Hi, we need a guided compact air cylinder: 16 mm bore, 20 mm stroke, with a tooling face that can't turn. The customer builds assembly fixtures for a big car maker that cuts their prices every January, and they pass the cut on to us. Think 10,000 a year and a works cost below €40, complete with air fittings and end-position signals. We're a turning and milling shop. There's money for two simple outside tools, no more, and assembly is by hand at a bench.

At 5 bar it should give 101 N out and 75 N back before friction. Supply is 1.2 to 10 bar, proof 15, at -10 to 60 °C. It must carry 40 N sideways at the tooling face, or take 0.7 N m of twist (one at a time), and still start at 1.2 bar with the side load on. Speeds are 500 mm/s with 0.5 kg of tooling and 200 mm/s with 4 kg. We want 4 million cycles at full side load. Both ends of the stroke report to a 24 V controller, 40 mA at most.

Room is 100 mm wide and 55 high including air fittings, and 80 long when retracted, not counting cables. Keep it under 450 g, as some ride on moving arms. Existing fixtures bolt it down with four M4 from above or M5 from below, on a 24 x 24 mm square whose first pair is 5 mm behind the front face, with 3 mm pins 24 mm apart midway between the pairs. Others use four M5 in the rear face on 56 x 22. Tooling takes four M5 on 54 x 16 and 3 mm pins 24 apart. Air comes in 6 mm tube through M5 ports, from the side or from above as the fitter likes.

## Design

**What the loads ask for**

The 16 mm bore has 201 mm², so 5 bar gives 101 N out and 10 bar gives 201 N. The return needs 75 N, and that limits the piston rod. An 8 mm rod leaves 151 mm² and 75 N. A 10 mm rod leaves 123 mm² and only 61 N. A 6 mm rod would have 1 mm of wall round an M4 thread and no room for spanner flats. I take 8 mm.

The hard case is 40 N sideways at full stroke, when the tooling face stands 33.5 mm ahead of the body. The return at 1.2 bar has just 18 N to overcome all friction.

**Where the guides go**

| Layout | At the brief's limits | Verdict |
|---|---|---|
| Round cylinder plus separate guide unit | a standard 16 mm cylinder is about 80 mm long before its stroke is added | too long |
| Guides above and below the bore | the bore and two 15 mm bushings alone stack to 46 mm, and an air elbow on top adds 21.5 mm | over 55 mm |
| Guides left and right of the bore, in one block | 64 x 30 mm block | chosen |

The guides sit 23 mm each side of the bore. The 24 mm bolt square fixes that closely: the M4 holes pass between bore and guides, with 1.35 mm of wall to the bushing seats and 0.7 mm to the collar's ring groove. Outside the guide on the side away from the ports, 1 mm remains.

**Starting at 1.2 bar with a side load**

Each guide has two bearings 17 mm apart. The front one's centre lies 44.3 mm behind the load, so each rear bearing carries 20 x 44.3 / 17 = 52 N and each front one 72 N. The four add up to 248 N. Plain bushes at a friction of 0.15 would drag with 37 N, twice what the return has. Ball bushings it is.

I use two 8 x 15 x 17 mm bushings in line per rod. By the catalogue's moment factor, still to be confirmed, the pair sees 20 N x 52.8 mm x 0.116/mm + 10 N = 132 N against a static rating of 225 N. Two 24 mm bushings per rod would need longer rods, and the unit would measure about 83.5 mm retracted. A single 24 mm one would be overloaded by my estimate.

The rods are 62.5 mm long. Retracted, they end 1 mm inside the rear face. At full stroke they keep their full diameter to 34.7 mm behind the front face, and the rear ball tracks end near 33.6 mm. Two 8 mm rods bend about 0.02 mm under 40 N.

**Fitting the stroke into 57 mm**

| Along the bore | mm |
|---|---|
| Front ring and collar | 11.5 |
| Front bumper, washer, piston | 11.0 |
| Travel | 20.5 |
| Rear bumper | 2.0 |
| Head cover and ring | 8.0 |
| Room for the rod tails | 4.0 |

The cylinder alone would fit into 53 mm, but the guide rods would then stand 3 mm out at the rear and strike a flat fixture. In 57 mm they keep 1 mm of room, and the rear bumper can yield only 0.7 mm before the piston meets the head cover.

The extra 0.5 mm of travel keeps tolerances from eating into the 20 mm. A nut behind the piston would lengthen the body, so the rod's hollow stud is flared into a countersink in the piston. Its weakest section is 11.4 mm²; a blow of 1 kN, my upper estimate, gives 88 MPa.

**Stopping 4 kg**

The moving parts weigh about 0.14 kg. With 4 kg at 200 mm/s a stop takes 4.14 x 0.2² / 2 = 0.083 J; with 0.5 kg at 500 mm/s it takes 0.080 J. A 2 mm urethane bumper at each end has to take this. I estimate its limit at 0.11 J, still to be tested.

**One block, many grooves**

Milled from solid, the block would need a pass for each switch groove, T-slot and lightening channel. A die casting risks pores in the bore. An extrusion brings all of these and three rough bores with one cheap die, which suits the price aim. The second outside tool is the bumper's mould.

The magnet positions are 20.5 mm apart and a switch is 22 mm long, so each switch gets its own groove.

**Air from two sides**

Each chamber has a top port and a side port, and the unused pair is plugged. The rear side port sits 11 mm ahead of its top port, because the rear M5 mounting thread fills that corner. A lengthwise drilling joins the two, and a pressed steel ball closes its entry. Slanted drillings lead into the bore beside the collar and the head cover.

The piston goes in from the front, past the front drilling. A 16.8 mm relief keeps its seal, about 16.4 mm outside, off the hole's edge. Collar and cover carry O-rings 18.5 mm outside, which swell again in the 19 mm ring groove. Each seat therefore has two lead-ins that open to 18.66 mm.

**Materials and processes**

| Piece | Material | Process | What it asks of the shape |
|---|---|---|---|
| Body | aluminium 6063-T6 | extruded, sawn, milled, honed, hard anodised | constant section, corners of 0.4 mm |
| Plate | steel C45 | flat bar milled, ground, nickel plated | features from two faces |
| Guide rods | hardened shaft steel | cut off, faced, tapped, slotted | thread and slot in the soft core |
| Piston rod | stainless steel 304 | turned, flats milled, ground, polished | stud true to the rod |
| Piston | aluminium 6061-T6 | turned, anodised | lands, groove and bore in one chucking |
| Collar, head cover | aluminium 6061-T6 | turned, anodised | round throughout, square grooves |
| Bumpers | TPU | injection moulded | flat back as parting face |

An aluminium plate would save some 45 g. But an M5 screw at 4 N m clamps with about 4 kN, or some 210 MPa on the guide rod's end face, which is three quarters of 6061's yield. The mass limit allows steel.

Bushings, seals, retaining rings, magnet, screws, plugs, elbows and switches are bought.

**Assembly and service**

1. Press in the ball, then fit the head cover with its O-ring and bumper, and its ring.
2. Stack gasket, magnet, washer and bumper on the piston, flare the rod's stud and fit the seal. Slide it in from the front.
3. Fit the collar and its ring, then the bushings and theirs.
4. Add plate and guide rods with loose screws. Tighten with the plate retracted, so that the rods find the pitch of their bushings. A spanner holds the piston rod and a driver holds each guide rod's tail.
5. Fit plugs, elbows and switches.

The elbows swivel to suit the tubes, and the switch leads leave at the rear; no cable moves with the slide. On a rear fixture the "retracted" switch goes in turned round, so that its lead can rise out of the groove ahead of the fixture. For a new piston or rod seal, the plate and front ring come off. Piston and rod are replaced as one piece.

**Check against the brief**

| Target | Verdict |
|---|---|
| 16 mm bore, 20 mm stroke | met, 20.5 mm between bumpers |
| 101 N out, 75 N back at 5 bar | met, before friction |
| 10 bar, proof 15 bar, -10 to 60 °C | to be tested |
| Start at 1.2 bar under side load | to be tested: 18 N available, piston seal about 7 N by estimate; rod seal, four wipers and balls must share the other 11 N |
| 40 N sideways | met if the catalogue's moment factor holds: static safety 225 / 132 = 1.7 |
| 0.7 N m twist | met on the same condition: 0.7 N m / 46 mm = 15 N on each rod, static safety 2.2, but only about 1.25 if the twist comes from a force at the plate's edge |
| 4 million cycles | missed by the sum: with a mean load of 110 N over the stroke, 50 km x (176/110)³ = 205 km, or 5 million, but the usual load factor of 1.2 at 500 mm/s leaves 2.9 million. It takes bushings rated at 197 N or more, or a side load of at most 35 N, agreed with the customer; then to be tested |
| 500 mm/s with 0.5 kg, 200 mm/s with 4 kg | to be tested on the bumpers |
| 100 x 55 x 80 mm | met: 85.5 x 45.6 x 70 mm with the elbows at the side; on top they reach 51.5 mm high and, turned rearward, 79 mm long |
| Under 450 g | met, about 382 g by estimate |
| Bolt and pin patterns, M5 ports, 6 mm tube | met; the rod tails stay inside the rear face |
| 24 V signals, 40 mA | rating met by the bought switches, 24 V DC and 40 mA; whether the magnet trips them at both ends is to be tested |
| Two outside tools | met: die and mould |
| Below €40 at 10,000 a year | not costed; the extrusion, bar stock and standard bought parts serve it, but shop times and quotes must be added up before release |

Trade-offs and open points:
- Full side load and full twist together would exceed the bushings' static rating.
- The 40 N counts at the tooling face. If a 4 kg tool on a level slide has its centre 20 mm further out, the bushings see 20 N x 72.8 mm x 0.116/mm + 10 N = 179 N, and the static safety falls to 1.26. The customer must still say where such tools have their centre.
- The wall is 0.65 mm beside one guide's ring groove, 0.7 mm between the front M4 holes and the collar's ring groove, and about 0.8 mm between ports and bushing seats. The extrusion's tolerance comes off the first, so it must be agreed before the die is cut.
- The gap behind the plate closes to 6 mm and can crush a finger, so the machine must guard it. This stays open until the customer confirms the guard.

design.py (build123d, millimetres) builds the pieces and their assembly, and ends with product, the parts list, where each made piece names the folder of its shop programs. Its other words: bodies: what moves as one, the first standing still; joins: how the copies of a body hold; joints: a tree, each at 0 in the pose drawn; flexible: thin and springy; stops: copies that meet at the end of a range; cables: drawn only; order: each copy with the way it comes from, and how far; show: about six seconds of the product at work; stands: false if it is held, hung or bolted down; mounted: what a wall, door or bench holds; set: formed after fitting; carries: the load of its use; yearly: how many are made in a year; spec: the ratings, loads, sizes and flows of such a product; drives: what moves each axis; tools: tool points with their payload. Part 1 of 2:

FILE: design.py
"""Guided compact air cylinder: 16 mm bore, 20 mm stroke, ball bushing guides.

The stroke runs along +X, the ports are on the +Y side. Round pieces are built along Z.
"""

from math import cos, radians, sin, tan

from build123d import *


# ---------------------------------------------------------------- main sizes
BORE = 16
STROKE = 20
TRAVEL = STROKE + 0.5  # between the bumpers: no stack of tolerances leaves less than the stroke
EXTENSION = 14
GAP_RETRACTED = 6  # body to plate
ROD_D = 8
GUIDE_Y = 23
EDGE_BREAK, FINE_BREAK = 0.3, 0.2

# Metric coarse threads, ISO 261
M5, M5_PITCH, M5_DRILL, M5_MOUTH = 5, 0.8, 4.2, 5.4
M4, M4_PITCH, M4_DRILL, M4_MOUTH = 4, 0.7, 3.3, 4.4
DRILL_POINT = 140
SEAL_LEAD_ANGLE = 30

# ---------------------------------------------------------------- body: extruded section
BODY_W, BODY_L, BODY_H = 64, 57, 30
TOP = BODY_H / 2
SIDE = BODY_W / 2
DIE_R = 0.4  # least corner radius of the extrusion
CHANNEL = (-21.5, 9, 4, 4.5)  # middle, width at the top, width at the floor, depth
VEE = (11.5, 7, 1.5, 4.2)
MARK_GROOVE = (27.5, 3, 1.5, 0.7)
RELIEF_Y, RELIEF_DEPTH = -13.5, 0.3  # the middle of the top lies below the mounting lands
NOTCH_Z, NOTCH_ANGLE = 9, 30  # flanks of the two notches beside the guide boss
BOSS_R, BOSS_FLAT_Y = 9, 31.5
SWITCH_Y, SWITCH_Z = 4.5, 12.1
SWITCH_GROOVE_D, SWITCH_MOUTH = 4.4, 3.2  # round groove for 4 mm cylinder switches
TSLOT_Y = 19
TSLOT_NECK, TSLOT_LIP = 4.4, 2.5  # T-slot for ISO 4017 M4 bolts
TSLOT_W, TSLOT_H, TSLOT_ROOF = 7.4, 3.7, 0.5
CORNER_Y, CORNER_Z, CORNER_HOLE_D = 28, 11, 3
OPEN_CORNERS = [(-CORNER_Y, CORNER_Z), (-CORNER_Y, -CORNER_Z), (CORNER_Y, -CORNER_Z)]
AIR_CORNER = (CORNER_Y, CORNER_Z)  # left solid for the air drillings
ROUGH_BORE_D, ROUGH_GUIDE_D = 15, 13  # as extruded

# ---------------------------------------------------------------- body: machined features
RING_T, RING_GROOVE_W = 1, 1.1  # DIN 472
SEAT_D, SEAT_GROOVE_D = 18, 19  # DIN 472 18x1
GUIDE_SEAT_D, GUIDE_GROOVE_D = 15, 15.7  # DIN 472 15x1; H7 seat of the LM8S bushings
FRONT_RING_DEPTH, GUIDE_RING_DEPTH = 2.5, 1.1
REAR_RING_DEPTH = 5.5  # the block's last 4 mm only house the tails of the guide rods
SEAT_PLAY = 0.1  # between a ring's groove and what it retains, so that the ring always springs in
COLLAR_FLANGE, COLLAR_SPIGOT = 4.9, 2.9
COVER_FLANGE, COVER_SPIGOT = 3.4, 1.9
BUSHING_L, BUSHINGS = 17, 2  # two LM8S in line carry the tilting moment of each rod
FRONT_SEAT_DEPTH = FRONT_RING_DEPTH + RING_GROOVE_W + SEAT_PLAY + COLLAR_FLANGE
REAR_SEAT_DEPTH = REAR_RING_DEPTH + RING_GROOVE_W + SEAT_PLAY + COVER_FLANGE
GUIDE_SEAT_DEPTH = GUIDE_RING_DEPTH + RING_GROOVE_W + SEAT_PLAY + BUSHINGS * BUSHING_L
MOUTH_LEAD = 0.5  # length of the lead-in at the seats of the bushings
ORING_LEAD, ORING_LEAD_ANGLE, ORING_LEAD_R = 0.9, 20, 1  # ISO 3601-2 lead-in, wider than the O-ring and rounded into its seat
HONED_D = BORE + 0.03  # honed to Ra 0.2; 16 H9 and Ra 0.4 when anodised
PORT_RELIEF_D, PORT_RELIEF_DEPTH = 16.8, 12  # the front air drilling opens here, clear of the piston seal on its way in
BORE_LEAD = 0.6  # lead-in for the piston seal, behind that relief

MOUNT_X, MOUNT_PITCH = -5, 24
MOUNT_HOLES = [(MOUNT_X - row * MOUNT_PITCH, side * MOUNT_PITCH / 2) for row, side in ((0, -1), (0, 1), (1, 1), (1, -1))]
MOUNT_D, MOUNT_CBORE_D, MOUNT_CBORE_DEPTH = 4.3, 8, 4.5  # for ISO 4762 M4
MOUNT_THREAD_DEPTH = 10  # M5 from below
REAR_THREAD_DEPTH, REAR_DRILL_DEPTH = 12, 13.5
DOWEL_D, DOWEL_SLOT_L, DOWEL_Y = 3.02, 3.5, 12  # 3 H9 when coated, for ISO 2338 3 mm pins
DOWEL_X = MOUNT_X - MOUNT_PITCH / 2
DOWEL_DEPTH, DOWEL_DRILL_D, DOWEL_DRILL_DEPTH, DOWEL_SLOT_DEPTH = 6, 2.8, 6.6, 3

FRONT_PORT_X = -10.5
REAR_TOP_PORT_X = -BODY_L + 11.5
REAR_SIDE_PORT_X = -14.5 - STROKE  # ahead of the mounting thread in that corner
TOP_PORT_Y = 19
SIDE_PORT_Z = 10.3  # leaves 0.9 of wall over the seat of the bushings
TOP_PORTS_X = (FRONT_PORT_X, REAR_TOP_PORT_X)
SIDE_PORTS_X = (FRONT_PORT_X, REAR_SIDE_PORT_X)
PORT_FULL_THREAD = 4.5  # M5 x 0.8 ports to ISO 16030; each takes a plug or an elbow
TAP_LEAD = 1.5 * M5_PITCH  # of a bottoming tap, form E
PORT_THREAD = PORT_FULL_THREAD + TAP_LEAD  # with its run-out
PORT_DRILL = PORT_THREAD + 1.5 * M5_PITCH
AIR_D = 1.8  # air drillings
CROSS_DEPTH = SIDE - TOP_PORT_Y + 1  # side port to the line of the top ports
LONG_DEPTH = BODY_L + REAR_SIDE_PORT_X + 1.2  # rear face to the rear side port
SLANT_Y, SLANT_ANGLE, SLANT_DEPTH = 20.3, 40, 21  # top port down into the bore
BALL_D, BALL_SEAT_D, BALL_SEAT_DEPTH = 2.5, 2.45, 3
BALL_DRILL_D, BALL_DRILL_DEPTH, BALL_SUNK = 2.3, 3.6, 2.5  # the ball is pressed home on the step

# ---------------------------------------------------------------- plate and rods
PLATE_W, PLATE_H, PLATE_T = 62, 25, 7
PLATE_THREADS_Y, PLATE_THREADS_Z = 54, 16  # four M5 for the tooling
PLATE_CBORE_DEPTH = 5.2  # the M5 heads stay below the tooling face
GUIDE_CBORE_D, GUIDE_BOLT_HOLE_D = 9.5, 5.5  # for ISO 4762 M5
CENTRE_CBORE_D, CENTRE_BOLT_HOLE_D = 8, 4.5  # for ISO 4762 M4
ROD_SEAT_D, ROD_SEAT_DEPTH = 8.2, 0.5  # lets the guide rods find the pitch of their bushings
GUIDE_INSET = 1  # inside the rear face when retracted, more than the rear bumper yields; extended, the rod just spans the rear bushing's balls
GUIDE_ROD_L = ROD_SEAT_DEPTH + GAP_RETRACTED + BODY_L - GUIDE_INSET
GUIDE_THREAD_DEPTH, GUIDE_DRILL_DEPTH = 10.5, 13
GUIDE_TIP_CHAMFER = 0.8  # enters the ball bushing
TAIL_SLOT_L, TAIL_SLOT_W, TAIL_SLOT_DEPTH = 5.5, 1.5, 2  # in the soft core; an ISO 2380 1 x 4.5 blade holds the rod against its bolt
GUIDE_BOLT_L, CENTRE_BOLT_L = 10, 10

PISTON_ROD_D = ROD_D - 0.05
ROD_FLATS, ROD_FLATS_L, ROD_FLATS_TURN = 6, 3, 25  # for a 6 mm spanner
ROD_THREAD_DEPTH, ROD_DRILL_DEPTH = 10, 11.6
ROD_LEAD = 0.7  # passes the rod seal

# ---------------------------------------------------------------- piston
PISTON_D = BORE - 0.15
PISTON_BORE = 5  # H7
MAGNET_D, MAGNET_BORE, MAGNET_T = 15.5, 10, 2.5
HUB_D, HUB_L = MAGNET_BORE - 0.2, MAGNET_T + 0.2  # the washer seats on the hub and never on the brittle magnet
WASHER_D, WASHER_HOLE_D, WASHER_T = 15, 5.3, 1.2  # DIN 9021
XRING_ID, XRING_CORD, XRING_LOBE_R, XRING_WAIST = 12.42, 1.78, 0.35, 0.2  # size AS568-014
PISTON_LAND, PISTON_GROOVE_W, PISTON_GROOVE_D = 1.5, 2.1, 12.8  # squeezes the X-ring by 10%
PISTON_L = HUB_L + 2 * PISTON_LAND + PISTON_GROOVE_W
STUD_RING_CORD, STUD_GLAND_D, STUD_GLAND_W = 1, 6.6, 1.3  # O-ring between piston and rod, squeezed by 20%
STUD_D, STUD_L = PISTON_BORE - 0.02, WASHER_T + PISTON_L  # ground true to the rod, it centres the piston
WASHER_SEAT_D, WASHER_SEAT_L = WASHER_HOLE_D - 0.1, WASHER_T - 0.2
FLARE_H, FLARE_BORE, FLARE_BORE_DEPTH = 0.8, 3.2, 1.5  # the stud's hollow end is flared into the piston's countersink
BUMPER_D, BUMPER_T, BUMPER_BORE = 13, 2, 8.2
LIP_D, LIP_T = 7, 0.8  # the bumper's lip and its groove
VENTS, VENT_W, VENT_DEPTH = 4, 1, 0.4  # air reaches the whole piston at its stop
RIM_T = 0.5  # keeps the rear bumper on the head cover

# ---------------------------------------------------------------- collar and head cover
FLANGE_D = SEAT_D - 0.08
SPIGOT_D = 14  # leaves a ring of air open to the port
ORING_ID, ORING_CORD = 16, 1.2
ORING_GROOVE_D, ORING_GROOVE_W = 16.1, 1.6
ROD_SEAL_GROOVE_D, ROD_SEAL_GROOVE_W, ROD_SEAL_WALL = 12, 3.4, 1  # for an 8 x 12 x 3 U-cup
CUP_H, CUP_HEEL, CUP_LIP_T = 3, 1.3, 0.85
CUP_HEEL_PLAY, CUP_FLARE, CUP_LIP_LAND, CUP_TROUGH = 0.05, 0.25, 0.4, 0.5
COLLAR_L = COLLAR_FLANGE + COLLAR_SPIGOT
COVER_L = COVER_FLANGE + COVER_SPIGOT
COLLAR_X = -FRONT_SEAT_DEPTH + COLLAR_FLANGE  # outer faces, with the flanges on their steps
COVER_X = -BODY_L + REAR_SEAT_DEPTH - COVER_FLANGE
PISTON_ROD_L = GAP_RETRACTED + TRAVEL - COLLAR_X + COLLAR_L + BUMPER_T  # plate to magnet washer

# ---------------------------------------------------------------- plugs, elbows, switches
GASKET_D, GASKET_T = 7.8, 0.5
PLUG_AF, PLUG_HEAD_D, PLUG_HEX_H, PLUG_HEAD_H = 7, 7.8, 1.9, 3
PLUG_CROWN_D, PLUG_CROWN_R = 5, 2.5
PLUG_SHANK_L, PLUG_TIP = 4, 0.5  # ISO 16030 stud end
RECESS_L, RECESS_W, RECESS_DEPTH, RECESS_FLOOR_D = 4.6, 0.9, 2, 1.4
PLUG_TURNS = (10, 20)

TUBE_D = 6
FITTING_AF, FITTING_HEX_H = 8, 2.5
FITTING_THREAD_L, FITTING_BORE = 3.5, 2.5  # the short M5 stud that such fittings are sold with
SLEEVE_D, SLEEVE_TOP = 8.5, 10
NOSE_D, NOSE_Z, BARB_D, BARB_Z, BARB_H = 6.6, 3.5, 7.2, 8, 1  # snaps into the sleeve and swivels there
SWIVEL_SEAL_Z, SWIVEL_CORD, SWIVEL_GROOVE_D, SWIVEL_GROOVE_W = 5.2, 1, 5, 1.3
ELBOW_Y = 12  # from the sealing washer to the axis of the tube
ELBOW_HUB_TOP, ELBOW_RIB_TOP, ELBOW_RIB_W, ELBOW_R = 16.5, 21, 1.2, 0.4
ELBOW_BACK_AF = 7
NECK_D, BARREL_D, BARREL_FROM, BARREL_TO = 7, 10, 7, 17
CARTRIDGE_D, CARTRIDGE_FROM, TUBE_STOP = 8.6, 9.3, 7.5
TUBE_SEAL_TOP, GRIPPER_TOP = CARTRIDGE_FROM + 2, CARTRIDGE_FROM + 4.5
TUBE_SEAL_SQUEEZE = 0.25
GUIDE_RIM_D, GUIDE_RIM_T = 9.2, 0.4
RELEASE_D, RELEASE_T, RELEASE_TOP = 9.6, 1.6, 19.7
RELEASE_SLEEVE_D, RELEASE_BARB_D, RELEASE_BARB_TOP = 7.2, 7.8, 15
ELBOW_LEANS = (49, 27)  # front, rear; from upright toward the plate

BUSHING_SEAL_D, BUSHING_SEAL_T = 13.4, 1.5
BUSHING_GROOVE_D, BUSHING_GROOVE_SPAN = 14.3, 11.5  # as on every LM8S

SWITCH_L, SWITCH_D, SWITCH_RIB_W, SWITCH_NOSE = 22, 4, 2.8, 0.5
SWITCH_RIB_H = 2.4  # a locked switch stays below the mounting faces
SWITCH_LIFT = 0.33  # the set screw lifts it against the groove's lips
SWITCH_SCREW_X, SWITCH_SCREW_D, SWITCH_SCREW_L, SWITCH_SCREW_TOP = -2.2, 2.5, 4, 1.7
WINDOW_X, WINDOW_L, WINDOW_W, WINDOW_T = -8.5, 3, 2, 0.6
POCKET_X, POCKET_L, POCKET_W, POCKET_DEPTH = -20.5, 1.6, 1, 0.4  # in the top, over the root of the lead
SWITCH_PLACES = [(-10.5, SWITCH_Y), (-29.5, -SWITCH_Y)]  # noses, 6 ahead of the sensing points: extended, retracted
LEAD_D, LEAD_Z = 2.6, 0.9

AXIS_Z = TOP  # above the floor
RETRACTED, EXTENDED = -EXTENSION, TRAVEL - EXTENSION
PLATE_X = GAP_RETRACTED + EXTENSION  # its rear face
WASHER_X = PLATE_X - PISTON_ROD_L  # its front face
PISTON_X = WASHER_X - WASHER_T

ON_BASE = (Align.CENTER, Align.CENTER, Align.MIN)
HANGING = (Align.CENTER, Align.CENTER, Align.MAX)


# ================================================================ shared features
def taper(length, angle=SEAL_LEAD_ANGLE):
    """Radial size of a lead-in of that length."""
    return length * tan(radians(angle))


def turned(outline):
    """The solid that a half section of (radius, z) points sweeps about Z."""
    with BuildPart() as solid:
        with BuildSketch(Plane.XZ):
            Polygon(*outline, align=None)
        revolve(axis=Axis.Z)
    return solid.part


def drilled(d, depth, mouth=0, thread=None):
    """A blind hole below z = 0 that ends in the drill's point; thread: (diameter, depth) of a wider first part."""
    wide, deep = thread or (d, 0)
    wall = [(mouth / 2, 0), (wide / 2, (wide - mouth) / 2)] if mouth else [(wide / 2, 0)]
    if thread:
        wall += [(wide / 2, -deep), (d / 2, -deep)]
    return turned([(0, 0), *wall, (d / 2, -depth), (0, -depth - d / 2 / tan(radians(DRILL_POINT / 2)))])


def ring_seat(d, depth, ring_depth, groove_d):
    """A seat below z = 0 with its lead-in and the groove of its retaining ring."""
    r, groove_end = d / 2, ring_depth + RING_GROOVE_W
    return turned([(0, 0), (r + taper(MOUTH_LEAD), 0), (r, -MOUTH_LEAD), (r, -ring_depth), (groove_d / 2, -ring_depth),
                   (groove_d / 2, -groove_end), (r, -groove_end), (r, -depth), (0, -depth)])


def sealed_seat(depth, ring_depth):
    """The seat of collar or head cover below z = 0. The O-ring swells again in the retaining ring's groove, so it is led in twice."""
    r, groove, groove_end = SEAT_D / 2, SEAT_GROOVE_D / 2, ring_depth + RING_GROOVE_W
    entry = r + taper(ORING_LEAD, ORING_LEAD_ANGLE)
    throats = [(r, -ORING_LEAD), (r, -groove_end - ORING_LEAD)]
    with BuildPart() as seat:
        with BuildSketch(Plane.XZ) as section:
            Polygon((0, 0), (entry, 0), throats[0], (r, -ring_depth), (groove, -ring_depth), (groove, -groove_end),
                    (entry, -groove_end), throats[1], (r, -depth), (0, -depth), align=None)
            fillet([section.vertices().sort_by_distance(throat)[0] for throat in throats], ORING_LEAD_R)
        revolve(axis=Axis.Z)
    return seat.part


def channel_points(middle, top_w, floor_w, depth):
    """A channel with sloping flanks in the body's top, from +Y to -Y."""
    return [(middle + top_w / 2, TOP), (middle + floor_w / 2, TOP - depth), (middle - floor_w / 2, TOP - depth), (middle - top_w / 2, TOP)]


# ================================================================ made pieces
def body_section():
    """The extruded profile, as (y, z) about the piston's axis."""
    notch_depth = SIDE - GUIDE_Y
    notch_root = NOTCH_Z - notch_depth * tan(radians(NOTCH_ANGLE))
    slot_top = TSLOT_LIP + TSLOT_H
    with BuildSketch() as boss:
        with Locations((-GUIDE_Y, 0)):
            Circle(BOSS_R)
        Rectangle(2 * BOSS_FLAT_Y, BODY_H, mode=Mode.INTERSECT)
    with BuildSketch() as section:
        Rectangle(BODY_W, BODY_H)
        # notches round the guide boss
        Polygon((-SIDE, -NOTCH_Z), (-GUIDE_Y, -notch_root), (-GUIDE_Y, notch_root), (-SIDE, NOTCH_Z), align=None, mode=Mode.SUBTRACT)
        add(boss.sketch)
        # lightening channels and the relief between the mounting lands
        for channel in (CHANNEL, VEE, MARK_GROOVE):
            Polygon(*channel_points(*channel)[::-1], align=None, mode=Mode.SUBTRACT)
        Polygon((RELIEF_Y - RELIEF_DEPTH, TOP), (RELIEF_Y, TOP - RELIEF_DEPTH), (VEE[0], TOP - RELIEF_DEPTH), (VEE[0], TOP), align=None, mode=Mode.SUBTRACT)
        # switch grooves, above and below
        with GridLocations(2 * SWITCH_Y, 2 * SWITCH_Z, 2, 2):
            Circle(SWITCH_GROOVE_D / 2, mode=Mode.SUBTRACT)
        with GridLocations(2 * SWITCH_Y, BODY_H, 2, 2):
            Rectangle(SWITCH_MOUTH, 2 * (TOP - SWITCH_Z), mode=Mode.SUBTRACT)
        # T-slots
        half = [(TSLOT_NECK / 2, 0), (TSLOT_NECK / 2, TSLOT_LIP), (TSLOT_W / 2, TSLOT_LIP), (TSLOT_W / 2, slot_top)]
        with Locations((-TSLOT_Y, -TOP), (TSLOT_Y, -TOP)):
            Polygon(*half, (0, slot_top + TSLOT_ROOF), *[(-y, z) for y, z in half[::-1]], align=None, mode=Mode.SUBTRACT)
        fillet(section.vertices(), DIE_R)
        # rough bores and corner holes
        Circle(ROUGH_BORE_D / 2, mode=Mode.SUBTRACT)
        with GridLocations(2 * GUIDE_Y, 0, 2, 1):
            Circle(ROUGH_GUIDE_D / 2, mode=Mode.SUBTRACT)
        with Locations(*OPEN_CORNERS):
            Circle(CORNER_HOLE_D / 2, mode=Mode.SUBTRACT)
    return section.sketch


def make_body():
    """Origin: where the piston's axis leaves the front face."""
    front = Plane.YZ
    rear = Plane((-BODY_L, 0, 0), x_dir=(0, 1, 0), z_dir=(-1, 0, 0))
    top = Plane.XY.offset(TOP)
    underside = Plane((0, 0, -TOP), x_dir=(1, 0, 0), z_dir=(0, 0, -1))
    slant = (0, sin(radians(SLANT_ANGLE)), cos(radians(SLANT_ANGLE)))

    section = front * body_section()
    piston_bore = turned([(0, 0), (PORT_RELIEF_D / 2, 0), (PORT_RELIEF_D / 2, -PORT_RELIEF_DEPTH), (HONED_D / 2 + taper(BORE_LEAD), -PORT_RELIEF_DEPTH),
                          (HONED_D / 2, -PORT_RELIEF_DEPTH - BORE_LEAD), (HONED_D / 2, -BODY_L), (0, -BODY_L)])
    collar_seat = sealed_seat(FRONT_SEAT_DEPTH, FRONT_RING_DEPTH)
    cover_seat = sealed_seat(REAR_SEAT_DEPTH, REAR_RING_DEPTH)
    bushing_seat = ring_seat(GUIDE_SEAT_D, GUIDE_SEAT_DEPTH, GUIDE_RING_DEPTH, GUIDE_GROOVE_D)
    mount_thread = drilled(M5_DRILL, MOUNT_THREAD_DEPTH + 1, M5_MOUTH, (M5, MOUNT_THREAD_DEPTH))
    rear_thread = drilled(M5_DRILL, REAR_DRILL_DEPTH, M5_MOUTH, (M5, REAR_THREAD_DEPTH))
    port = drilled(M5_DRILL, PORT_DRILL, M5_MOUTH, (M5, PORT_THREAD))
    dowel_hole = drilled(DOWEL_DRILL_D, DOWEL_DRILL_DEPTH, DOWEL_D + 2 * EDGE_BREAK, (DOWEL_D, DOWEL_DEPTH))
    ball_seat = drilled(BALL_DRILL_D, BALL_DRILL_DEPTH, BALL_SEAT_D + 2 * EDGE_BREAK, (BALL_SEAT_D, BALL_SEAT_DEPTH))
    cross_drilling, long_drilling, slant_drilling = (drilled(AIR_D, depth) for depth in (CROSS_DEPTH, LONG_DEPTH, SLANT_DEPTH))

    with BuildPart() as body:
        extrude(section, amount=BODY_L, dir=(-1, 0, 0))
        # the three bores
        with Locations(front):
            add([piston_bore, collar_seat], mode=Mode.SUBTRACT)
            with GridLocations(2 * GUIDE_Y, 0, 2, 1):
                add(bushing_seat, mode=Mode.SUBTRACT)
        # rear face: cover seat and four mounting threads
        with Locations(rear):
            add(cover_seat, mode=Mode.SUBTRACT)
            with GridLocations(2 * CORNER_Y, 2 * CORNER_Z, 2, 2):
                add(rear_thread, mode=Mode.SUBTRACT)
        # four through holes, counterbored from above and tapped from below
        with Locations(top), Locations(*MOUNT_HOLES):
            CounterBoreHole(MOUNT_D / 2, MOUNT_CBORE_D / 2, MOUNT_CBORE_DEPTH, BODY_H)
        with Locations(top.offset(-MOUNT_CBORE_DEPTH)), Locations(*MOUNT_HOLES):
            Cone(MOUNT_D / 2, MOUNT_D / 2 + EDGE_BREAK, EDGE_BREAK, align=HANGING, mode=Mode.SUBTRACT)
        with Locations(underside):
            with Locations(*MOUNT_HOLES):
                add(mount_thread, mode=Mode.SUBTRACT)
            with Locations((DOWEL_X, -DOWEL_Y)):
                add(dowel_hole, mode=Mode.SUBTRACT)
        with BuildSketch(underside):
            with Locations((DOWEL_X, DOWEL_Y)):
                SlotOverall(DOWEL_SLOT_L, DOWEL_D, rotation=90)
        extrude(amount=-DOWEL_SLOT_DEPTH, mode=Mode.SUBTRACT)
        # ports and air drillings
        with Locations(*[(x, TOP_PORT_Y, TOP) for x in TOP_PORTS_X]):
            add(port, mode=Mode.SUBTRACT)
        with Locations(*[Plane((x, SIDE, SIDE_PORT_Z), z_dir=(0, 1, 0)) for x in SIDE_PORTS_X]):
            add(port, mode=Mode.SUBTRACT)
            add(cross_drilling, mode=Mode.SUBTRACT)
        with Locations(Plane((-BODY_L, TOP_PORT_Y, SIDE_PORT_Z), z_dir=(-1, 0, 0))):
            add(ball_seat, mode=Mode.SUBTRACT)
            add(long_drilling, mode=Mode.SUBTRACT)
        with Locations(*[Plane((x, SLANT_Y, TOP), z_dir=slant) for x in TOP_PORTS_X]):
            add(slant_drilling, mode=Mode.SUBTRACT)
    return body.part


def make_plate():
    """Rear face on z = 0, its width along X."""
    with BuildPart() as plate:
        Box(PLATE_W, PLATE_H, PLATE_T, align=ON_BASE)
        chamfer(plate.edges().filter_by(Axis.Z, reverse=True), EDGE_BREAK)
        with Locations((0, 0, PLATE_T)):
            CounterBoreHole(CENTRE_BOLT_HOLE_D / 2, CENTRE_CBORE_D / 2, PLATE_CBORE_DEPTH)
            Cone(CENTRE_CBORE_D / 2, CENTRE_CBORE_D / 2 + FINE_BREAK, FINE_BREAK, align=HANGING, mode=Mode.SUBTRACT)
            with GridLocations(2 * GUIDE_Y, 0, 2, 1):
                CounterBoreHole(GUIDE_BOLT_HOLE_D / 2, GUIDE_CBORE_D / 2, PLATE_CBORE_DEPTH)
                Cone(GUIDE_CBORE_D / 2, GUIDE_CBORE_D / 2 + FINE_BREAK, FINE_BREAK, align=HANGING, mode=Mode.SUBTRACT)
            with GridLocations(PLATE_THREADS_Y, PLATE_THREADS_Z, 2, 2):
                CounterSinkHole(M5 / 2, M5_MOUTH / 2, counter_sink_angle=90)
            with Locations((DOWEL_Y, 0)):
                CounterSinkHole(DOWEL_D / 2, DOWEL_D / 2 + EDGE_BREAK, counter_sink_angle=90)
        with BuildSketch():
            with Locations((-DOWEL_Y, 0)):
                SlotOverall(DOWEL_SLOT_L, DOWEL_D)
        extrude(amount=PLATE_T, mode=Mode.SUBTRACT)
        with GridLocations(2 * GUIDE_Y, 0, 2, 1):
            Cylinder(ROD_SEAT_D / 2, ROD_SEAT_DEPTH, align=ON_BASE, mode=Mode.SUBTRACT)
    return plate.part


def make_guide_rod():
    """The end that meets the plate on z = 0, the rod below it."""
    thread = drilled(M5_DRILL, GUIDE_DRILL_DEPTH, M5_MOUTH, (M5, GUIDE_THREAD_DEPTH))
    with BuildPart() as rod:
        Cylinder(ROD_D / 2, GUIDE_ROD_L, align=HANGING)
        chamfer(rod.edges().sort_by(Axis.Z)[0], GUIDE_TIP_CHAMFER)
        chamfer(rod.edges().sort_by(Axis.Z)[-1], EDGE_BREAK)
        add(thread, mode=Mode.SUBTRACT)
        with BuildSketch(Plane.XY.offset(-GUIDE_ROD_L)):
            SlotOverall(TAIL_SLOT_L, TAIL_SLOT_W)
        extrude(amount=TAIL_SLOT_DEPTH, mode=Mode.SUBTRACT)
    return rod.part


def make_piston_rod():
    """The end that meets the plate on z = 0; at the bottom the piston's stud, its end flared."""
    r, stud, shoulder, tip = PISTON_ROD_D / 2, STUD_D / 2, -PISTON_ROD_L, -PISTON_ROD_L - STUD_L
    flat, ramp = ROD_FLATS / 2, ROD_D - ROD_FLATS
    thread = drilled(M4_DRILL, ROD_DRILL_DEPTH, M4_MOUTH, (M4, ROD_THREAD_DEPTH))
    hollow = drilled(FLARE_BORE, FLARE_BORE_DEPTH, FLARE_BORE + 2 * FLARE_H)
    with BuildPart() as rod:
        with BuildSketch(Plane.XZ):
            Polygon((0, 0), (0, tip), (PISTON_BORE / 2 + FLARE_H, tip), (stud, tip + FLARE_H + PISTON_BORE / 2 - stud),
                    (stud, shoulder - WASHER_SEAT_L), (WASHER_SEAT_D / 2, shoulder - WASHER_SEAT_L), (WASHER_SEAT_D / 2, shoulder),
                    (LIP_D / 2, shoulder), (LIP_D / 2, shoulder + LIP_T),
                    (r, shoulder + LIP_T), (r, -ROD_LEAD), (r - taper(ROD_LEAD), 0), align=None)
        revolve(axis=Axis.Z)
        add(thread, mode=Mode.SUBTRACT)
        with Locations(Plane((0, 0, tip), z_dir=(0, 0, -1))):
            add(hollow, mode=Mode.SUBTRACT)
        # spanner flats; they run out on a ramp, over which the rod seal's lip rides unhurt
        with BuildSketch(Plane.XZ):
            Polygon((flat, 0), (flat, -ROD_FLATS_L), (flat + taper(ramp), -ROD_FLATS_L - ramp), (flat + taper(ramp), 0), align=None)
            mirror(about=Plane.YZ)
        extrude(amount=ROD_D, both=True, mode=Mode.SUBTRACT)
    return rod.part


def make_piston():
    """The hub's face, with the O-ring's gland, on z = 0; the countersink for the rod's flare at the top."""
    r, hub, bore, gland, edge = PISTON_D / 2, HUB_D / 2, PISTON_BORE / 2, STUD_GLAND_D / 2, FINE_BREAK
    groove = HUB_L + PISTON_LAND
    with BuildPart() as piston:
        with BuildSketch(Plane.XZ):
            Polygon((gland + taper(EDGE_BREAK), 0), (hub - EDGE_BREAK, 0), (hub, EDGE_BREAK), (hub, HUB_L),
                    (r - edge, HUB_L), (r, HUB_L + edge), (r, groove),
                    (PISTON_GROOVE_D / 2, groove), (PISTON_GROOVE_D / 2, groove + PISTON_GROOVE_W),
                    (r, groove + PISTON_GROOVE_W), (r, PISTON_L - edge), (r - edge, PISTON_L),
                    (bore + FLARE_H, PISTON_L), (bore, PISTON_L - FLARE_H), (bore, STUD_GLAND_W + edge), (bore + edge, STUD_GLAND_W),
                    (gland, STUD_GLAND_W), (gland, EDGE_BREAK), align=None)
        revolve(axis=Axis.Z)
    return piston.part


def closure_outline(flange, length):
    """The outside of collar and head cover as (radius, z), from the outer face to the spigot's end."""
    r, spigot, root = FLANGE_D / 2, SPIGOT_D / 2, ORING_GROOVE_D / 2
    near, far = (flange - ORING_GROOVE_W) / 2, (flange + ORING_GROOVE_W) / 2
    return [(r - FINE_BREAK, 0), (r, FINE_BREAK), (r, near), (root, near), (root, far), (r, far), (r, flange - EDGE_BREAK),
            (r - EDGE_BREAK, flange), (spigot, flange), (spigot, length - EDGE_BREAK), (spigot - EDGE_BREAK, length)]


def make_collar():
    """Outer face on z = 0."""
    r = ROD_D / 2
    with BuildPart() as collar:
        with BuildSketch(Plane.XZ):
            Polygon(*closure_outline(COLLAR_FLANGE, COLLAR_L), (r + EDGE_BREAK, COLLAR_L), (r, COLLAR_L - EDGE_BREAK),
                    (r, EDGE_BREAK), (r + EDGE_BREAK, 0), align=None)
        revolve(axis=Axis.Z)
        with Locations((0, 0, ROD_SEAL_WALL)):
            Cylinder(ROD_SEAL_GROOVE_D / 2, ROD_SEAL_GROOVE_W, align=ON_BASE, mode=Mode.SUBTRACT)
    return collar.part


def make_head_cover():
    """Outer face on z = 0; the rear bumper snaps over the button on its spigot."""
    neck, rim, top = LIP_D / 2, ROD_D / 2, COVER_L + LIP_T + RIM_T
    with BuildPart() as cover:
        with BuildSketch(Plane.XZ):
            Polygon((0, 0), *closure_outline(COVER_FLANGE, COVER_L), (neck, COVER_L), (neck, COVER_L + LIP_T),
                    (rim, COVER_L + LIP_T), (rim, top - FINE_BREAK), (rim - FINE_BREAK, top), (0, top), align=None)
        revolve(axis=Axis.Z)
    return cover.part


def make_bumper():
    """The face that lies on the magnet washer or the head cover on z = 0."""
    with BuildPart() as bumper:
        Cylinder(BUMPER_D / 2, BUMPER_T, align=ON_BASE)
        with Locations((0, 0, BUMPER_T)):
            CounterBoreHole(LIP_D / 2, BUMPER_BORE / 2, BUMPER_T - LIP_T)
            with PolarLocations(BUMPER_D / 2, VENTS):
                Box(BUMPER_D / 2, VENT_W, VENT_DEPTH, align=HANGING, mode=Mode.SUBTRACT)
    return bumper.part


# ================================================================ bought pieces
def tube(outer_d, inner_d, bottom, top):
    with BuildPart() as ring:
        with Locations((0, 0, bottom)):
            Cylinder(outer_d / 2, top - bottom, align=ON_BASE)
        Hole(inner_d / 2)
    return ring.part


def socket_screw(d, length, head_d, key):
    """ISO 4762: the face under the head on z = 0."""
    with BuildPart() as screw:
        Cylinder(head_d / 2, d, align=ON_BASE)
        chamfer(screw.edges().sort_by(Axis.Z)[-1], d / 12)
        Cylinder(d / 2, length, align=HANGING)
        chamfer(screw.edges().sort_by(Axis.Z)[0], d / 8)
        with BuildSketch(Plane.XY.offset(d)):
            RegularPolygon(key / 2, 6, major_radius=False)
        extrude(amount=-0.55 * d, mode=Mode.SUBTRACT)
    return screw.part


def retaining_ring(groove_d, beam, lug, eye_d):
    """DIN 472 as it sits in its groove, on z = 0, its gap toward -Y."""
    r, lug_r = groove_d / 2, eye_d / 2 + 0.6
    with BuildPart() as ring:
        with BuildSketch():
            Circle(r)
            with Locations((0, -beam / 5)):
                Circle(r - beam * 4 / 5, mode=Mode.SUBTRACT)
            Polygon((0, 0), (-r * tan(radians(24)), -r), (r * tan(radians(24)), -r), align=None, mode=Mode.SUBTRACT)
            with PolarLocations(r - lug + lug_r, 2, start_angle=-90 - 28, angular_range=2 * 56):
                Circle(lug_r)
                Rectangle(lug, 2 * lug_r, align=(Align.MIN, Align.CENTER))
                Circle(eye_d / 2, mode=Mode.SUBTRACT)
            Circle(r, mode=Mode.INTERSECT)
        extrude(amount=RING_T)
    return ring.part


def make_guide_bolt():
    return socket_screw(M5, GUIDE_BOLT_L, 8.5, 4)


def make_centre_bolt():
    return socket_screw(M4, CENTRE_BOLT_L, 7, 3)


def make_bore_ring():
    return retaining_ring(SEAT_GROOVE_D, 2.2, 4.1, 2)


def make_guide_ring():
    return retaining_ring(GUIDE_GROOVE_D, 2, 3.7, 1.7)


def make_ball_bushing():
    grooves = tube(GUIDE_SEAT_D + 1, BUSHING_GROOVE_D, -RING_GROOVE_W / 2, RING_GROOVE_W / 2)
    with BuildPart() as bushing:
        Cylinder(GUIDE_SEAT_D / 2, BUSHING_L, align=ON_BASE)
        chamfer(bushing.edges().filter_by(GeomType.CIRCLE), FINE_BREAK)
        Hole(ROD_D / 2)
        Cylinder(BUSHING_SEAL_D / 2, BUSHING_SEAL_T, align=ON_BASE, mode=Mode.SUBTRACT)
        with Locations(*[(0, 0, (BUSHING_L + end * (BUSHING_GROOVE_SPAN - RING_GROOVE_W)) / 2) for end in (-1, 1)]):
            add(grooves, mode=Mode.SUBTRACT)
    return bushing.part


def make_bushing_wiper():
    return tube(BUSHING_SEAL_D, ROD_D, 0, BUSHING_SEAL_T)


def make_magnet():
    return tube(MAGNET_D, MAGNET_BORE, 0, MAGNET_T)


def make_o_ring():
    with BuildPart() as ring:
        Torus((ORING_ID + ORING_CORD) / 2, ORING_CORD / 2)
    return ring.part


def make_piston_gasket():
    with BuildPart() as ring:
        Torus((PISTON_BORE + STUD_RING_CORD) / 2, STUD_RING_CORD / 2)
    return ring.part


def make_magnet_washer():
    return tube(WASHER_D, WASHER_HOLE_D, 0, WASHER_T)


def make_piston_seal():
    """A four-lobed ring that seals both ways, stretched into its groove; middle plane on z = 0."""
    lobes, waist = XRING_CORD - 2 * XRING_LOBE_R, XRING_CORD - 2 * XRING_WAIST
    with BuildPart() as seal:
        with BuildSketch(Plane.XZ):
            with Locations(((PISTON_GROOVE_D + HONED_D) / 4, 0)):
                Rectangle(waist, lobes)
                Rectangle(lobes, waist)
                with GridLocations(lobes, lobes, 2, 2):
                    Circle(XRING_LOBE_R)
        revolve(axis=Axis.Z)
    return seal.part


def make_rod_seal():
    """A U-cup at its free size: heel on z = 0, lips toward the pressure."""
    inner, outer = ROD_D / 2, ROD_SEAL_GROOVE_D / 2
    inner_lip, outer_lip, middle = inner - CUP_FLARE, outer + CUP_FLARE, (inner + outer) / 2
    with BuildPart() as seal:
        with BuildSketch(Plane.XZ):
            Polygon((inner + CUP_HEEL_PLAY, 0), (outer - CUP_HEEL_PLAY, 0), (outer - CUP_HEEL_PLAY, CUP_HEEL / 2),
                    (outer_lip, CUP_H - CUP_LIP_LAND), (outer_lip, CUP_H), (outer_lip - CUP_LIP_T, CUP_H),
                    (middle + CUP_TROUGH / 2, CUP_HEEL), (middle - CUP_TROUGH / 2, CUP_HEEL),
                    (inner_lip + CUP_LIP_T, CUP_H), (inner_lip, CUP_H), (inner_lip, CUP_H - CUP_LIP_LAND), (inner + CUP_HEEL_PLAY, CUP_HEEL / 2), align=None)
        revolve(axis=Axis.Z)
    return seal.part


def make_port_plug():
    """A crowned hexagon head with a cross recess: the face under it on z = 0, the M5 shank below."""
    r, crown, top = PLUG_HEAD_D / 2, PLUG_CROWN_D / 2, Plane.XY.offset(PLUG_HEAD_H)
    with BuildPart() as recess:
        with BuildSketch(top):
            Rectangle(RECESS_L, RECESS_W)
            Rectangle(RECESS_W, RECESS_L)
            Rectangle(2 * RECESS_W, 2 * RECESS_W, rotation=45)
        extrude(amount=-RECESS_DEPTH)
        with Locations(top):
            Cone(RECESS_FLOOR_D / 2, RECESS_L / 2 - FINE_BREAK / 2, RECESS_DEPTH, align=HANGING, mode=Mode.INTERSECT)
    with BuildPart() as plug:
        with BuildSketch(Plane.XZ):
            with BuildLine():
                Polyline((crown, PLUG_HEAD_H), (0, PLUG_HEAD_H), (0, 0), (r, 0), (r, PLUG_HEX_H))
                RadiusArc((r, PLUG_HEX_H), (crown, PLUG_HEAD_H), -PLUG_CROWN_R)
            make_face()
        revolve(axis=Axis.Z)
        with BuildSketch():
            RegularPolygon(PLUG_AF / 2, 6, major_radius=False)
        extrude(amount=PLUG_HEAD_H, mode=Mode.INTERSECT)
        Cylinder(M5 / 2, PLUG_SHANK_L, align=HANGING)
        chamfer(plug.edges().sort_by(Axis.Z)[0], PLUG_TIP)
        add(recess.part, mode=Mode.SUBTRACT)
    return plug.part


def make_passage_ball():
    with BuildPart() as ball:
        Sphere(BALL_D / 2)
    return ball.part


def make_sealing_washer():
    return tube(GASKET_D, M5, 0, GASKET_T)


def elbow_nose():
    """The elbow's spigot with its barb, which the stud's sleeve encloses."""
    r = NOSE_D / 2
    return turned([(0, NOSE_Z), (r, NOSE_Z), (r, BARB_Z - BARB_H), (BARB_D / 2, BARB_Z), (r, BARB_Z), (r, SLEEVE_TOP), (0, SLEEVE_TOP)])


def make_elbow_stud():
    """The plated part of the elbow: M5 thread below z = 0, hexagon and swivel sleeve above."""
    socket = elbow_nose()
    with BuildPart() as stud:
        with BuildSketch():
            RegularPolygon(FITTING_AF / 2, 6, major_radius=False)
            Circle(SLEEVE_D / 2 + FINE_BREAK, mode=Mode.INTERSECT)
        extrude(amount=FITTING_HEX_H)
        with Locations((0, 0, FITTING_HEX_H)):
            Cylinder(SLEEVE_D / 2, SLEEVE_TOP - FITTING_HEX_H, align=ON_BASE)
        Cylinder(M5 / 2, FITTING_THREAD_L, align=HANGING)
        chamfer(stud.edges().sort_by(Axis.Z)[0], PLUG_TIP)
        add(socket, mode=Mode.SUBTRACT)
        Hole(FITTING_BORE / 2)
    return stud.part


def make_elbow_body():
    """In the stud's coordinates; the tube leaves along +X."""
    tube_axis = Plane((0, 0, ELBOW_Y), z_dir=(1, 0, 0))
    nose, sleeve_room = elbow_nose(), tube(SLEEVE_D, FITTING_BORE, 0, SLEEVE_TOP)
    seal_groove = tube(BARB_D, SWIVEL_GROOVE_D, SWIVEL_SEAL_Z - SWIVEL_GROOVE_W / 2, SWIVEL_SEAL_Z + SWIVEL_GROOVE_W / 2)
    with BuildPart() as elbow:
        # barrel and neck
        with Locations(tube_axis.offset(BARREL_FROM)):
            Cylinder(BARREL_D / 2, BARREL_TO - BARREL_FROM, align=ON_BASE)
        fillet(elbow.edges().filter_by(GeomType.CIRCLE), ELBOW_R)
        with Locations(tube_axis):
            Cylinder(NECK_D / 2, BARREL_FROM, align=ON_BASE)
        add(sleeve_room, mode=Mode.SUBTRACT)
        # hub, nose and ribbed back
        with Locations((0, 0, SLEEVE_TOP)):
            Cylinder(SLEEVE_D / 2, ELBOW_HUB_TOP - SLEEVE_TOP, align=ON_BASE)
        add(nose)
        add(seal_groove, mode=Mode.SUBTRACT)
        with BuildSketch(Plane.XY.offset(ELBOW_HUB_TOP)):
            RegularPolygon(ELBOW_BACK_AF / 2, 6, major_radius=False, rotation=30)
            with PolarLocations(0, 3, start_angle=30):
                Rectangle(SLEEVE_D + ELBOW_R, ELBOW_RIB_W)
        extrude(amount=ELBOW_RIB_TOP - ELBOW_HUB_TOP)
        # room for the cartridge, the tube and the air
        with Locations(tube_axis.offset(BARREL_TO)):
            CounterBoreHole(TUBE_D / 2, CARTRIDGE_D / 2, BARREL_TO - CARTRIDGE_FROM, BARREL_TO - TUBE_STOP)
            Hole(FITTING_BORE / 2, BARREL_TO)
        Cylinder(FITTING_BORE / 2 + FINE_BREAK, ELBOW_Y + FITTING_BORE / 2 + FINE_BREAK, align=ON_BASE, mode=Mode.SUBTRACT)
    return elbow.part


def make_swivel_seal():
    with BuildPart() as ring:
        with Locations((0, 0, SWIVEL_SEAL_Z)):
            Torus((NOSE_D + SWIVEL_GROOVE_D) / 4, SWIVEL_CORD / 2)
    return ring.part


def make_tube_seal():
    """Like the three that follow, along the tube's axis, with z = 0 on the stud's axis."""
    return tube(CARTRIDGE_D + 2 * TUBE_SEAL_SQUEEZE, TUBE_D - TUBE_SEAL_SQUEEZE, CARTRIDGE_FROM - TUBE_SEAL_SQUEEZE, TUBE_SEAL_TOP)


def make_tube_gripper():
    """A ring of eight teeth that lean inward and bite when the tube is pulled."""
    r, tip, strip = CARTRIDGE_D / 2, TUBE_D / 2 - 0.1, 0.3
    with BuildPart() as gripper:
        with BuildSketch(Plane.XZ):
            Polygon((r, TUBE_SEAL_TOP), (r, GRIPPER_TOP), (r - strip, GRIPPER_TOP), (tip, TUBE_SEAL_TOP + 3 * strip), (tip, TUBE_SEAL_TOP + strip),
                    (r - strip, GRIPPER_TOP - 2 * strip), (r - strip, TUBE_SEAL_TOP), align=None)
        revolve(axis=Axis.Z)
        with Locations((0, 0, TUBE_SEAL_TOP)), PolarLocations(0, 4, angular_range=180):
            Box(CARTRIDGE_D - 4 * strip, strip, GRIPPER_TOP - TUBE_SEAL_TOP, align=ON_BASE, mode=Mode.SUBTRACT)
    return gripper.part


def make_release_guide():
    r, inner, recess = CARTRIDGE_D / 2, RELEASE_SLEEVE_D / 2, RELEASE_BARB_D / 2
    rim_top = BARREL_TO + GUIDE_RIM_T
    return turned([(recess, GRIPPER_TOP), (r, GRIPPER_TOP), (r, BARREL_TO), (GUIDE_RIM_D / 2, BARREL_TO), (GUIDE_RIM_D / 2, rim_top),
                   (inner, rim_top), (inner, RELEASE_BARB_TOP), (recess, RELEASE_BARB_TOP)])


def make_release_collar():
    """Pushed in, its tip spreads the gripper's teeth."""
    bore, sleeve, under = TUBE_D / 2 + 0.05, RELEASE_SLEEVE_D / 2, RELEASE_TOP - RELEASE_T
    with BuildPart() as collar:
        with BuildSketch(Plane.XZ):
            Polygon((bore, GRIPPER_TOP), (sleeve - FINE_BREAK, GRIPPER_TOP), (RELEASE_BARB_D / 2, RELEASE_BARB_TOP), (sleeve, RELEASE_BARB_TOP),
                    (sleeve, under), (RELEASE_D / 2, under), (RELEASE_D / 2, RELEASE_TOP), (bore, RELEASE_TOP), align=None)
        revolve(axis=Axis.Z)
        fillet(collar.edges().filter_by(GeomType.CIRCLE).group_by(Axis.Z)[-1], ELBOW_R)
    return collar.part


def make_switch():
    """Nose on x = 0, the axis of its round back along -X."""
    with BuildPart() as switch:
        with BuildSketch(Plane.YZ):
            Circle(SWITCH_D / 2)
            Rectangle(SWITCH_RIB_W, SWITCH_RIB_H, align=(Align.CENTER, Align.MIN))
        extrude(amount=-SWITCH_L)
        fillet(switch.edges().group_by(Axis.Z)[-1].sort_by(Axis.X)[-1], SWITCH_NOSE)
        with Locations((SWITCH_SCREW_X, 0, 0)):
            Hole(SWITCH_SCREW_D / 2)
        with Locations((WINDOW_X, 0, SWITCH_RIB_H)):
            Box(WINDOW_L, WINDOW_W, WINDOW_T, align=HANGING, mode=Mode.SUBTRACT)
        with Locations((POCKET_X, 0, SWITCH_RIB_H)):
            Box(POCKET_L, POCKET_W, POCKET_DEPTH, align=HANGING, mode=Mode.SUBTRACT)
    return switch.part


def make_switch_window():
    with BuildPart() as window:
        Box(WINDOW_L, WINDOW_W, WINDOW_T, align=HANGING)
    return window.part


def make_switch_screw():
    """Slotted set screw, its top on z = 0."""
    with BuildPart() as screw:
        Cylinder(SWITCH_SCREW_D / 2, SWITCH_SCREW_L, align=HANGING)
        chamfer(screw.edges().sort_by(Axis.Z)[0], EDGE_BREAK)
        Box(0.4, SWITCH_SCREW_D, 0.8, align=HANGING, mode=Mode.SUBTRACT)
    return screw.part


# ================================================================ assembly
def forward(x, y=0, turn=0):
    """On a rod's axis, the piece's +Z toward the plate and its +Y up."""
    return Location(Plane((x, y, AXIS_Z), x_dir=(0, 1, 0), z_dir=(1, 0, 0))) * Rot(0, 0, turn)


def backward(x, y=0):
    """On a rod's axis, the piece's +Z toward the rear and its +Y up."""
    return Location(Plane((x, y, AXIS_Z), x_dir=(0, -1, 0), z_dir=(-1, 0, 0)))

GUIDES = (-GUIDE_Y, GUIDE_Y)
BUSHING_X = -GUIDE_SEAT_DEPTH + BUSHINGS * BUSHING_L
BUSHING_PLACES = [backward(BUSHING_X - k * BUSHING_L, y) for y in GUIDES for k in range(BUSHINGS)]
BOLT_X = PLATE_X + PLATE_T - PLATE_CBORE_DEPTH
TOP_PORTS = [Location((x, TOP_PORT_Y, BODY_H)) for x in TOP_PORTS_X]
SIDE_PORTS = [Location(Plane((x, SIDE, AXIS_Z + SIDE_PORT_Z), x_dir=(0, 0, 1), z_dir=(0, 1, 0))) for x in SIDE_PORTS_X]
STUDS = [port * Pos(0, 0, GASKET_T) for port in SIDE_PORTS]
ELBOWS = [stud * Rot(0, 0, lean) for stud, lean in zip(STUDS, ELBOW_LEANS)]
TUBE_AXES = [elbow * Pos(0, 0, ELBOW_Y) * Rot(0, 90, 0) for elbow in ELBOWS]
SWITCHES = [Location((x, y, AXIS_Z + SWITCH_Z + SWITCH_LIFT)) for x, y in SWITCH_PLACES]

if __name__ == "__main__":
    guide_rod, guide_bolt, bumper, o_ring = make_guide_rod(), make_guide_bolt(), make_bumper(), make_o_ring()
    bore_ring, guide_ring, bushing, wiper = make_bore_ring(), make_guide_ring(), make_ball_bushing(), make_bushing_wiper()
    plug, sealing_washer, stud, elbow = make_port_plug(), make_sealing_washer(), make_elbow_stud(), make_elbow_body()
    tube_seal, gripper, release_guide, release_collar = make_tube_seal(), make_tube_gripper(), make_release_guide(), make_release_collar()
    swivel_seal, switch, window, switch_screw = make_swivel_seal(), make_switch(), make_switch_window(), make_switch_screw()
    assembly = Compound(children=[
        Location((0, 0, AXIS_Z)) * make_body(),  # Body-1
        Location((-BODY_L + BALL_SUNK, TOP_PORT_Y, AXIS_Z + SIDE_PORT_Z)) * make_passage_ball(),  # Passage ball-1
        backward(COLLAR_X) * make_collar(),  # Collar-1
        backward(COLLAR_X - ROD_SEAL_WALL) * make_rod_seal(),  # Rod seal-1
        backward(COLLAR_X - COLLAR_FLANGE / 2) * o_ring,  # O-ring-1
        forward(COLLAR_X + SEAT_PLAY) * bore_ring,  # Bore ring-1
        forward(COVER_X) * make_head_cover(),  # Head cover-1
        forward(COVER_X + COVER_FLANGE / 2) * o_ring,  # O-ring-2
        backward(COVER_X - SEAT_PLAY) * bore_ring,  # Bore ring-2
        *[place * bushing for place in BUSHING_PLACES],  # Ball bushing
        *[place * wiper for place in BUSHING_PLACES],  # Bushing wiper
        *[forward(BUSHING_X + SEAT_PLAY, y) * guide_ring for y in GUIDES],  # Guide ring
        forward(PLATE_X) * make_plate(),  # Plate-1
        *[forward(PLATE_X + ROD_SEAT_DEPTH, y) * guide_rod for y in GUIDES],  # Guide rod
        *[forward(BOLT_X, y) * guide_bolt for y in GUIDES],  # Guide bolt
        forward(BOLT_X) * make_centre_bolt(),  # Centre bolt-1
        forward(PLATE_X, turn=90 - ROD_FLATS_TURN) * make_piston_rod(),  # Piston rod-1
        forward(WASHER_X) * bumper,  # Bumper-1
        backward(WASHER_X) * make_magnet_washer(),  # Magnet washer-1
        backward(PISTON_X - HUB_L + MAGNET_T) * make_magnet(),  # Magnet-1
        backward(PISTON_X) * make_piston(),  # Piston-1
        backward(PISTON_X - HUB_L - PISTON_LAND - PISTON_GROOVE_W / 2) * make_piston_seal(),  # Piston seal-1
        backward(PISTON_X - STUD_GLAND_W / 2) * make_piston_gasket(),  # Piston gasket-1
        forward(COVER_X + COVER_L) * bumper,  # Bumper-2
        *[port * sealing_washer for port in TOP_PORTS + SIDE_PORTS],  # Sealing washer
        *[port * Location((0, 0, GASKET_T), turn) * plug for port, turn in zip(TOP_PORTS, PLUG_TURNS)],  # Port plug
        *[place * stud for place in STUDS],  # Elbow stud
        *[place * elbow for place in ELBOWS],  # Elbow body
        *[place * swivel_seal for place in ELBOWS],  # Swivel seal
        *[place * tube_seal for place in TUBE_AXES],  # Tube seal
        *[place * gripper for place in TUBE_AXES],  # Tube gripper
        *[place * release_guide for place in TUBE_AXES],  # Release guide
        *[place * release_collar for place in TUBE_AXES],  # Release collar
        *[place * switch for place in SWITCHES],  # Switch
        *[place * Pos(WINDOW_X, 0, SWITCH_RIB_H) * window for place in SWITCHES],  # Switch window
        *[place * Pos(SWITCH_SCREW_X, 0, SWITCH_SCREW_TOP) * switch_screw for place in SWITCHES],  # Switch screw
    ])

# ================================================================ product
LEAD_WAYS = [
    [(-41, 4.5, 29.5), (-53.5, 4.5, 30), (-62, 4.5, 29.5), (-70.5, 3.5, 27.5), (-77.5, 0, 24), (-81, -6.5, 21),
     (-79.5, -14, 20.5), (-75, -20, 25), (-70.5, -21, 32.5), (-69, -16.5, 38.5), (-70, -8.5, 39.5), (-74, -2.5, 36),
     (-81.5, 1, 32), (-87.5, 5, 28), (-89.5, 11, 23), (-89, 12.5, 15), (-90, 7.5, 8.5), (-92, 0, 8.5),
     (-93.5, -6, 14.5), (-92, -10.5, 22), (-89, -12.5, 30), (-85.5, -13.5, 37.5), (-81, -15.5, 44)],
    [(-57.5, -4.5, 28.3), (-67, -2, 26.5), (-71.5, -3, 25), (-76, -9, 22.5), (-74.5, -16.5, 22.5), (-69.5, -21, 27), (-66, -20.5, 35),
     (-65, -15, 39.5), (-65.5, -8, 39.5), (-70, -1.5, 36.5), (-76, 3, 32), (-80.5, 8.5, 27.5), (-82.5, 13.5, 21.5),
     (-83.5, 14, 13), (-86, 9.5, 6.5), (-91, 2, 4.5), (-96, -3.5, 8), (-102, -6, 14), (-108.5, -9, 18)],
]


def switch_lead(place, way):
    """A lead from the tail of a switch through the points of its way."""
    points = [(place * Pos(-SWITCH_L, 0, LEAD_Z)).position, *map(Vector, way)]
    steps = [(b - a).normalized() for a, b in zip(points, points[1:])]
    headings = [Vector(-1, 0, 0), *[(a + b).normalized() for a, b in zip(steps, steps[1:])], steps[-1]]
    return {"d": LEAD_D, "finish": "#b9b4b8 plastic", "through": [["frame", list(p), list(h)] for p, h in zip(points, headings)]}


def thread(male, d, pitch, start, end):
    return {"male": male, "d": d, "pitch": pitch, "from": list(start), "to": list(end)}


def both(*pieces):
    return [f"{piece}-{n}" for piece in pieces for n in (1, 2)]


BUSHING = "linear ball bushing LM8SU 8x15x17, wiper at one end, C 176 N, C0 225 N"
ELBOW = "push-in swivel elbow fitting, M5 to 6 mm tube, 1 MPa"
SWITCH = "magnetic cylinder switch, solid state, two-wire, 24 V DC 40 mA, with indicator and lead"
ELBOW_PIECES = ("Elbow stud", "Elbow body", "Swivel seal", "Tube seal", "Tube gripper", "Release guide", "Release collar")
FRONT, REAR, UP, PORT_SIDE = [1, 0, 0], [-1, 0, 0], [0, 0, 1], [0, 1, 0]
THRUST, PEAK_THRUST = 101, 201  # N on 201 mm2 at 0.5 and 1 MPa
PULL = 75  # N on 151 mm2 at 0.5 MPa
SIDE_LOAD = 40  # N at the plate; at full stroke each front bushing then carries 72 N and each rear one 52 N
TOOL_POINT = [PLATE_X + PLATE_T, 0, AXIS_Z]

product = {
    "name": "Guided compact air cylinder, 16 mm bore, 20 mm stroke",
    "yearly": 10000,
    "pieces": {
        "Body": {"folder": "body", "material": "aluminium 6063-T6", "finish": "anodised aluminium",
                 "threads": [*[thread(False, M5, M5_PITCH, (x, TOP_PORT_Y, TOP), (x, TOP_PORT_Y, TOP - PORT_THREAD)) for x in TOP_PORTS_X],
                             *[thread(False, M5, M5_PITCH, (x, SIDE, SIDE_PORT_Z), (x, SIDE - PORT_THREAD, SIDE_PORT_Z)) for x in SIDE_PORTS_X]]},
        "Plate": {"folder": "plate", "material": "steel C45", "finish": "nickel"},
        "Guide rod": {"folder": "guide_rod", "material": "hardened shaft steel", "finish": "chrome"},
        "Piston rod": {"folder": "piston_rod", "material": "stainless steel 304", "finish": "polished stainless steel", "set": True},
        "Piston": {"folder": "piston", "material": "aluminium 6061-T6", "finish": "anodised aluminium"},
        "Collar": {"folder": "collar", "material": "aluminium 6061-T6", "finish": "anodised aluminium"},
        "Head cover": {"folder": "head_cover", "material": "aluminium 6061-T6", "finish": "anodised aluminium"},
        "Bumper": {"folder": "bumper", "material": "TPU", "finish": "#3a3a36 plastic"},
        "Piston seal": {"bought": f"X-ring {XRING_ID} x {XRING_CORD}, NBR 70", "material": "rubber NBR", "finish": "black rubber", "grams": 0.14},
        "Rod seal": {"bought": f"pneumatic U-cup rod seal {ROD_D} x {ROD_SEAL_GROOVE_D} x {CUP_H}, NBR", "material": "rubber NBR", "finish": "black rubber", "grams": 0.2},
        "Piston gasket": {"bought": f"ORING {PISTON_BORE}x{STUD_RING_CORD}", "material": "rubber NBR"},
        "Magnet washer": {"bought": "large washer DIN 9021 5.3 x 15 x 1.2, A4, not magnetic", "material": "stainless steel 316", "finish": "stainless steel", "grams": 1.5},
        "Port plug": {"bought": "M5 blanking plug, 7 mm hexagon with cross recess, 1 MPa", "material": "steel", "finish": "nickel", "grams": 1.4,
                      "threads": [thread(True, M5, M5_PITCH, (0, 0, 0), (0, 0, -PLUG_SHANK_L))]},
        "Guide bolt": {"bought": f"ISO4762 M5x{GUIDE_BOLT_L}", "finish": "nickel"},
        "Centre bolt": {"bought": f"ISO4762 M4x{CENTRE_BOLT_L}", "finish": "nickel"},
        "Passage ball": {"bought": f"BALL {BALL_D}"},
        "O-ring": {"bought": f"ORING {ORING_ID}x{ORING_CORD}", "material": "rubber NBR"},
        "Bore ring": {"bought": "internal retaining ring (circlip) DIN 472 18x1", "material": "spring steel", "finish": "blackened steel", "flexible": True},
        "Guide ring": {"bought": "internal retaining ring (circlip) DIN 472 15x1", "material": "spring steel", "finish": "blackened steel", "flexible": True},
        "Ball bushing": {"bought": BUSHING, "material": "bearing steel 100Cr6", "finish": "steel", "grams": 11},
        "Bushing wiper": {"bought": BUSHING, "material": "rubber NBR", "finish": "black rubber", "grams": 0.2},
        "Magnet": {"bought": "bonded NdFeB ring magnet 15.5 x 10 x 2.5, magnetised axially", "finish": "dark grey paint", "grams": 1.6},
        "Sealing washer": {"bought": "M5 sealing washer, nitrile-coated steel, 7.8 x 5 x 0.5", "material": "steel", "finish": "black paint", "grams": 0.1},
        "Elbow stud": {"bought": ELBOW, "material": "brass", "finish": "nickel", "grams": 2.7,
                       "threads": [thread(True, M5, M5_PITCH, (0, 0, 0), (0, 0, -FITTING_THREAD_L))]},
        "Elbow body": {"bought": ELBOW, "material": "PBT", "finish": "#dcd7d6 plastic", "grams": 1.5},
        "Swivel seal": {"bought": ELBOW, "material": "rubber NBR", "finish": "black rubber", "grams": 0.02},
        "Tube seal": {"bought": ELBOW, "material": "rubber NBR", "finish": "black rubber", "grams": 0.1},
        "Tube gripper": {"bought": ELBOW, "material": "stainless steel 304", "finish": "stainless steel", "grams": 0.2},
        "Release guide": {"bought": ELBOW, "material": "stainless steel 304", "finish": "stainless steel", "grams": 0.5},
        "Release collar": {"bought": ELBOW, "material": "acetal (POM)", "finish": "#dededb plastic", "grams": 0.2},
        "Switch": {"bought": SWITCH, "material": "PBT", "finish": "#e2ddd6 plastic", "grams": 0.6,
                   "threads": [thread(False, SWITCH_SCREW_D, 0.45, (SWITCH_SCREW_X, 0, SWITCH_RIB_H), (SWITCH_SCREW_X, 0, -SWITCH_D / 2))]},
        "Switch window": {"bought": SWITCH, "material": "PC", "finish": "#a4a8b0 plastic", "grams": 0.01},
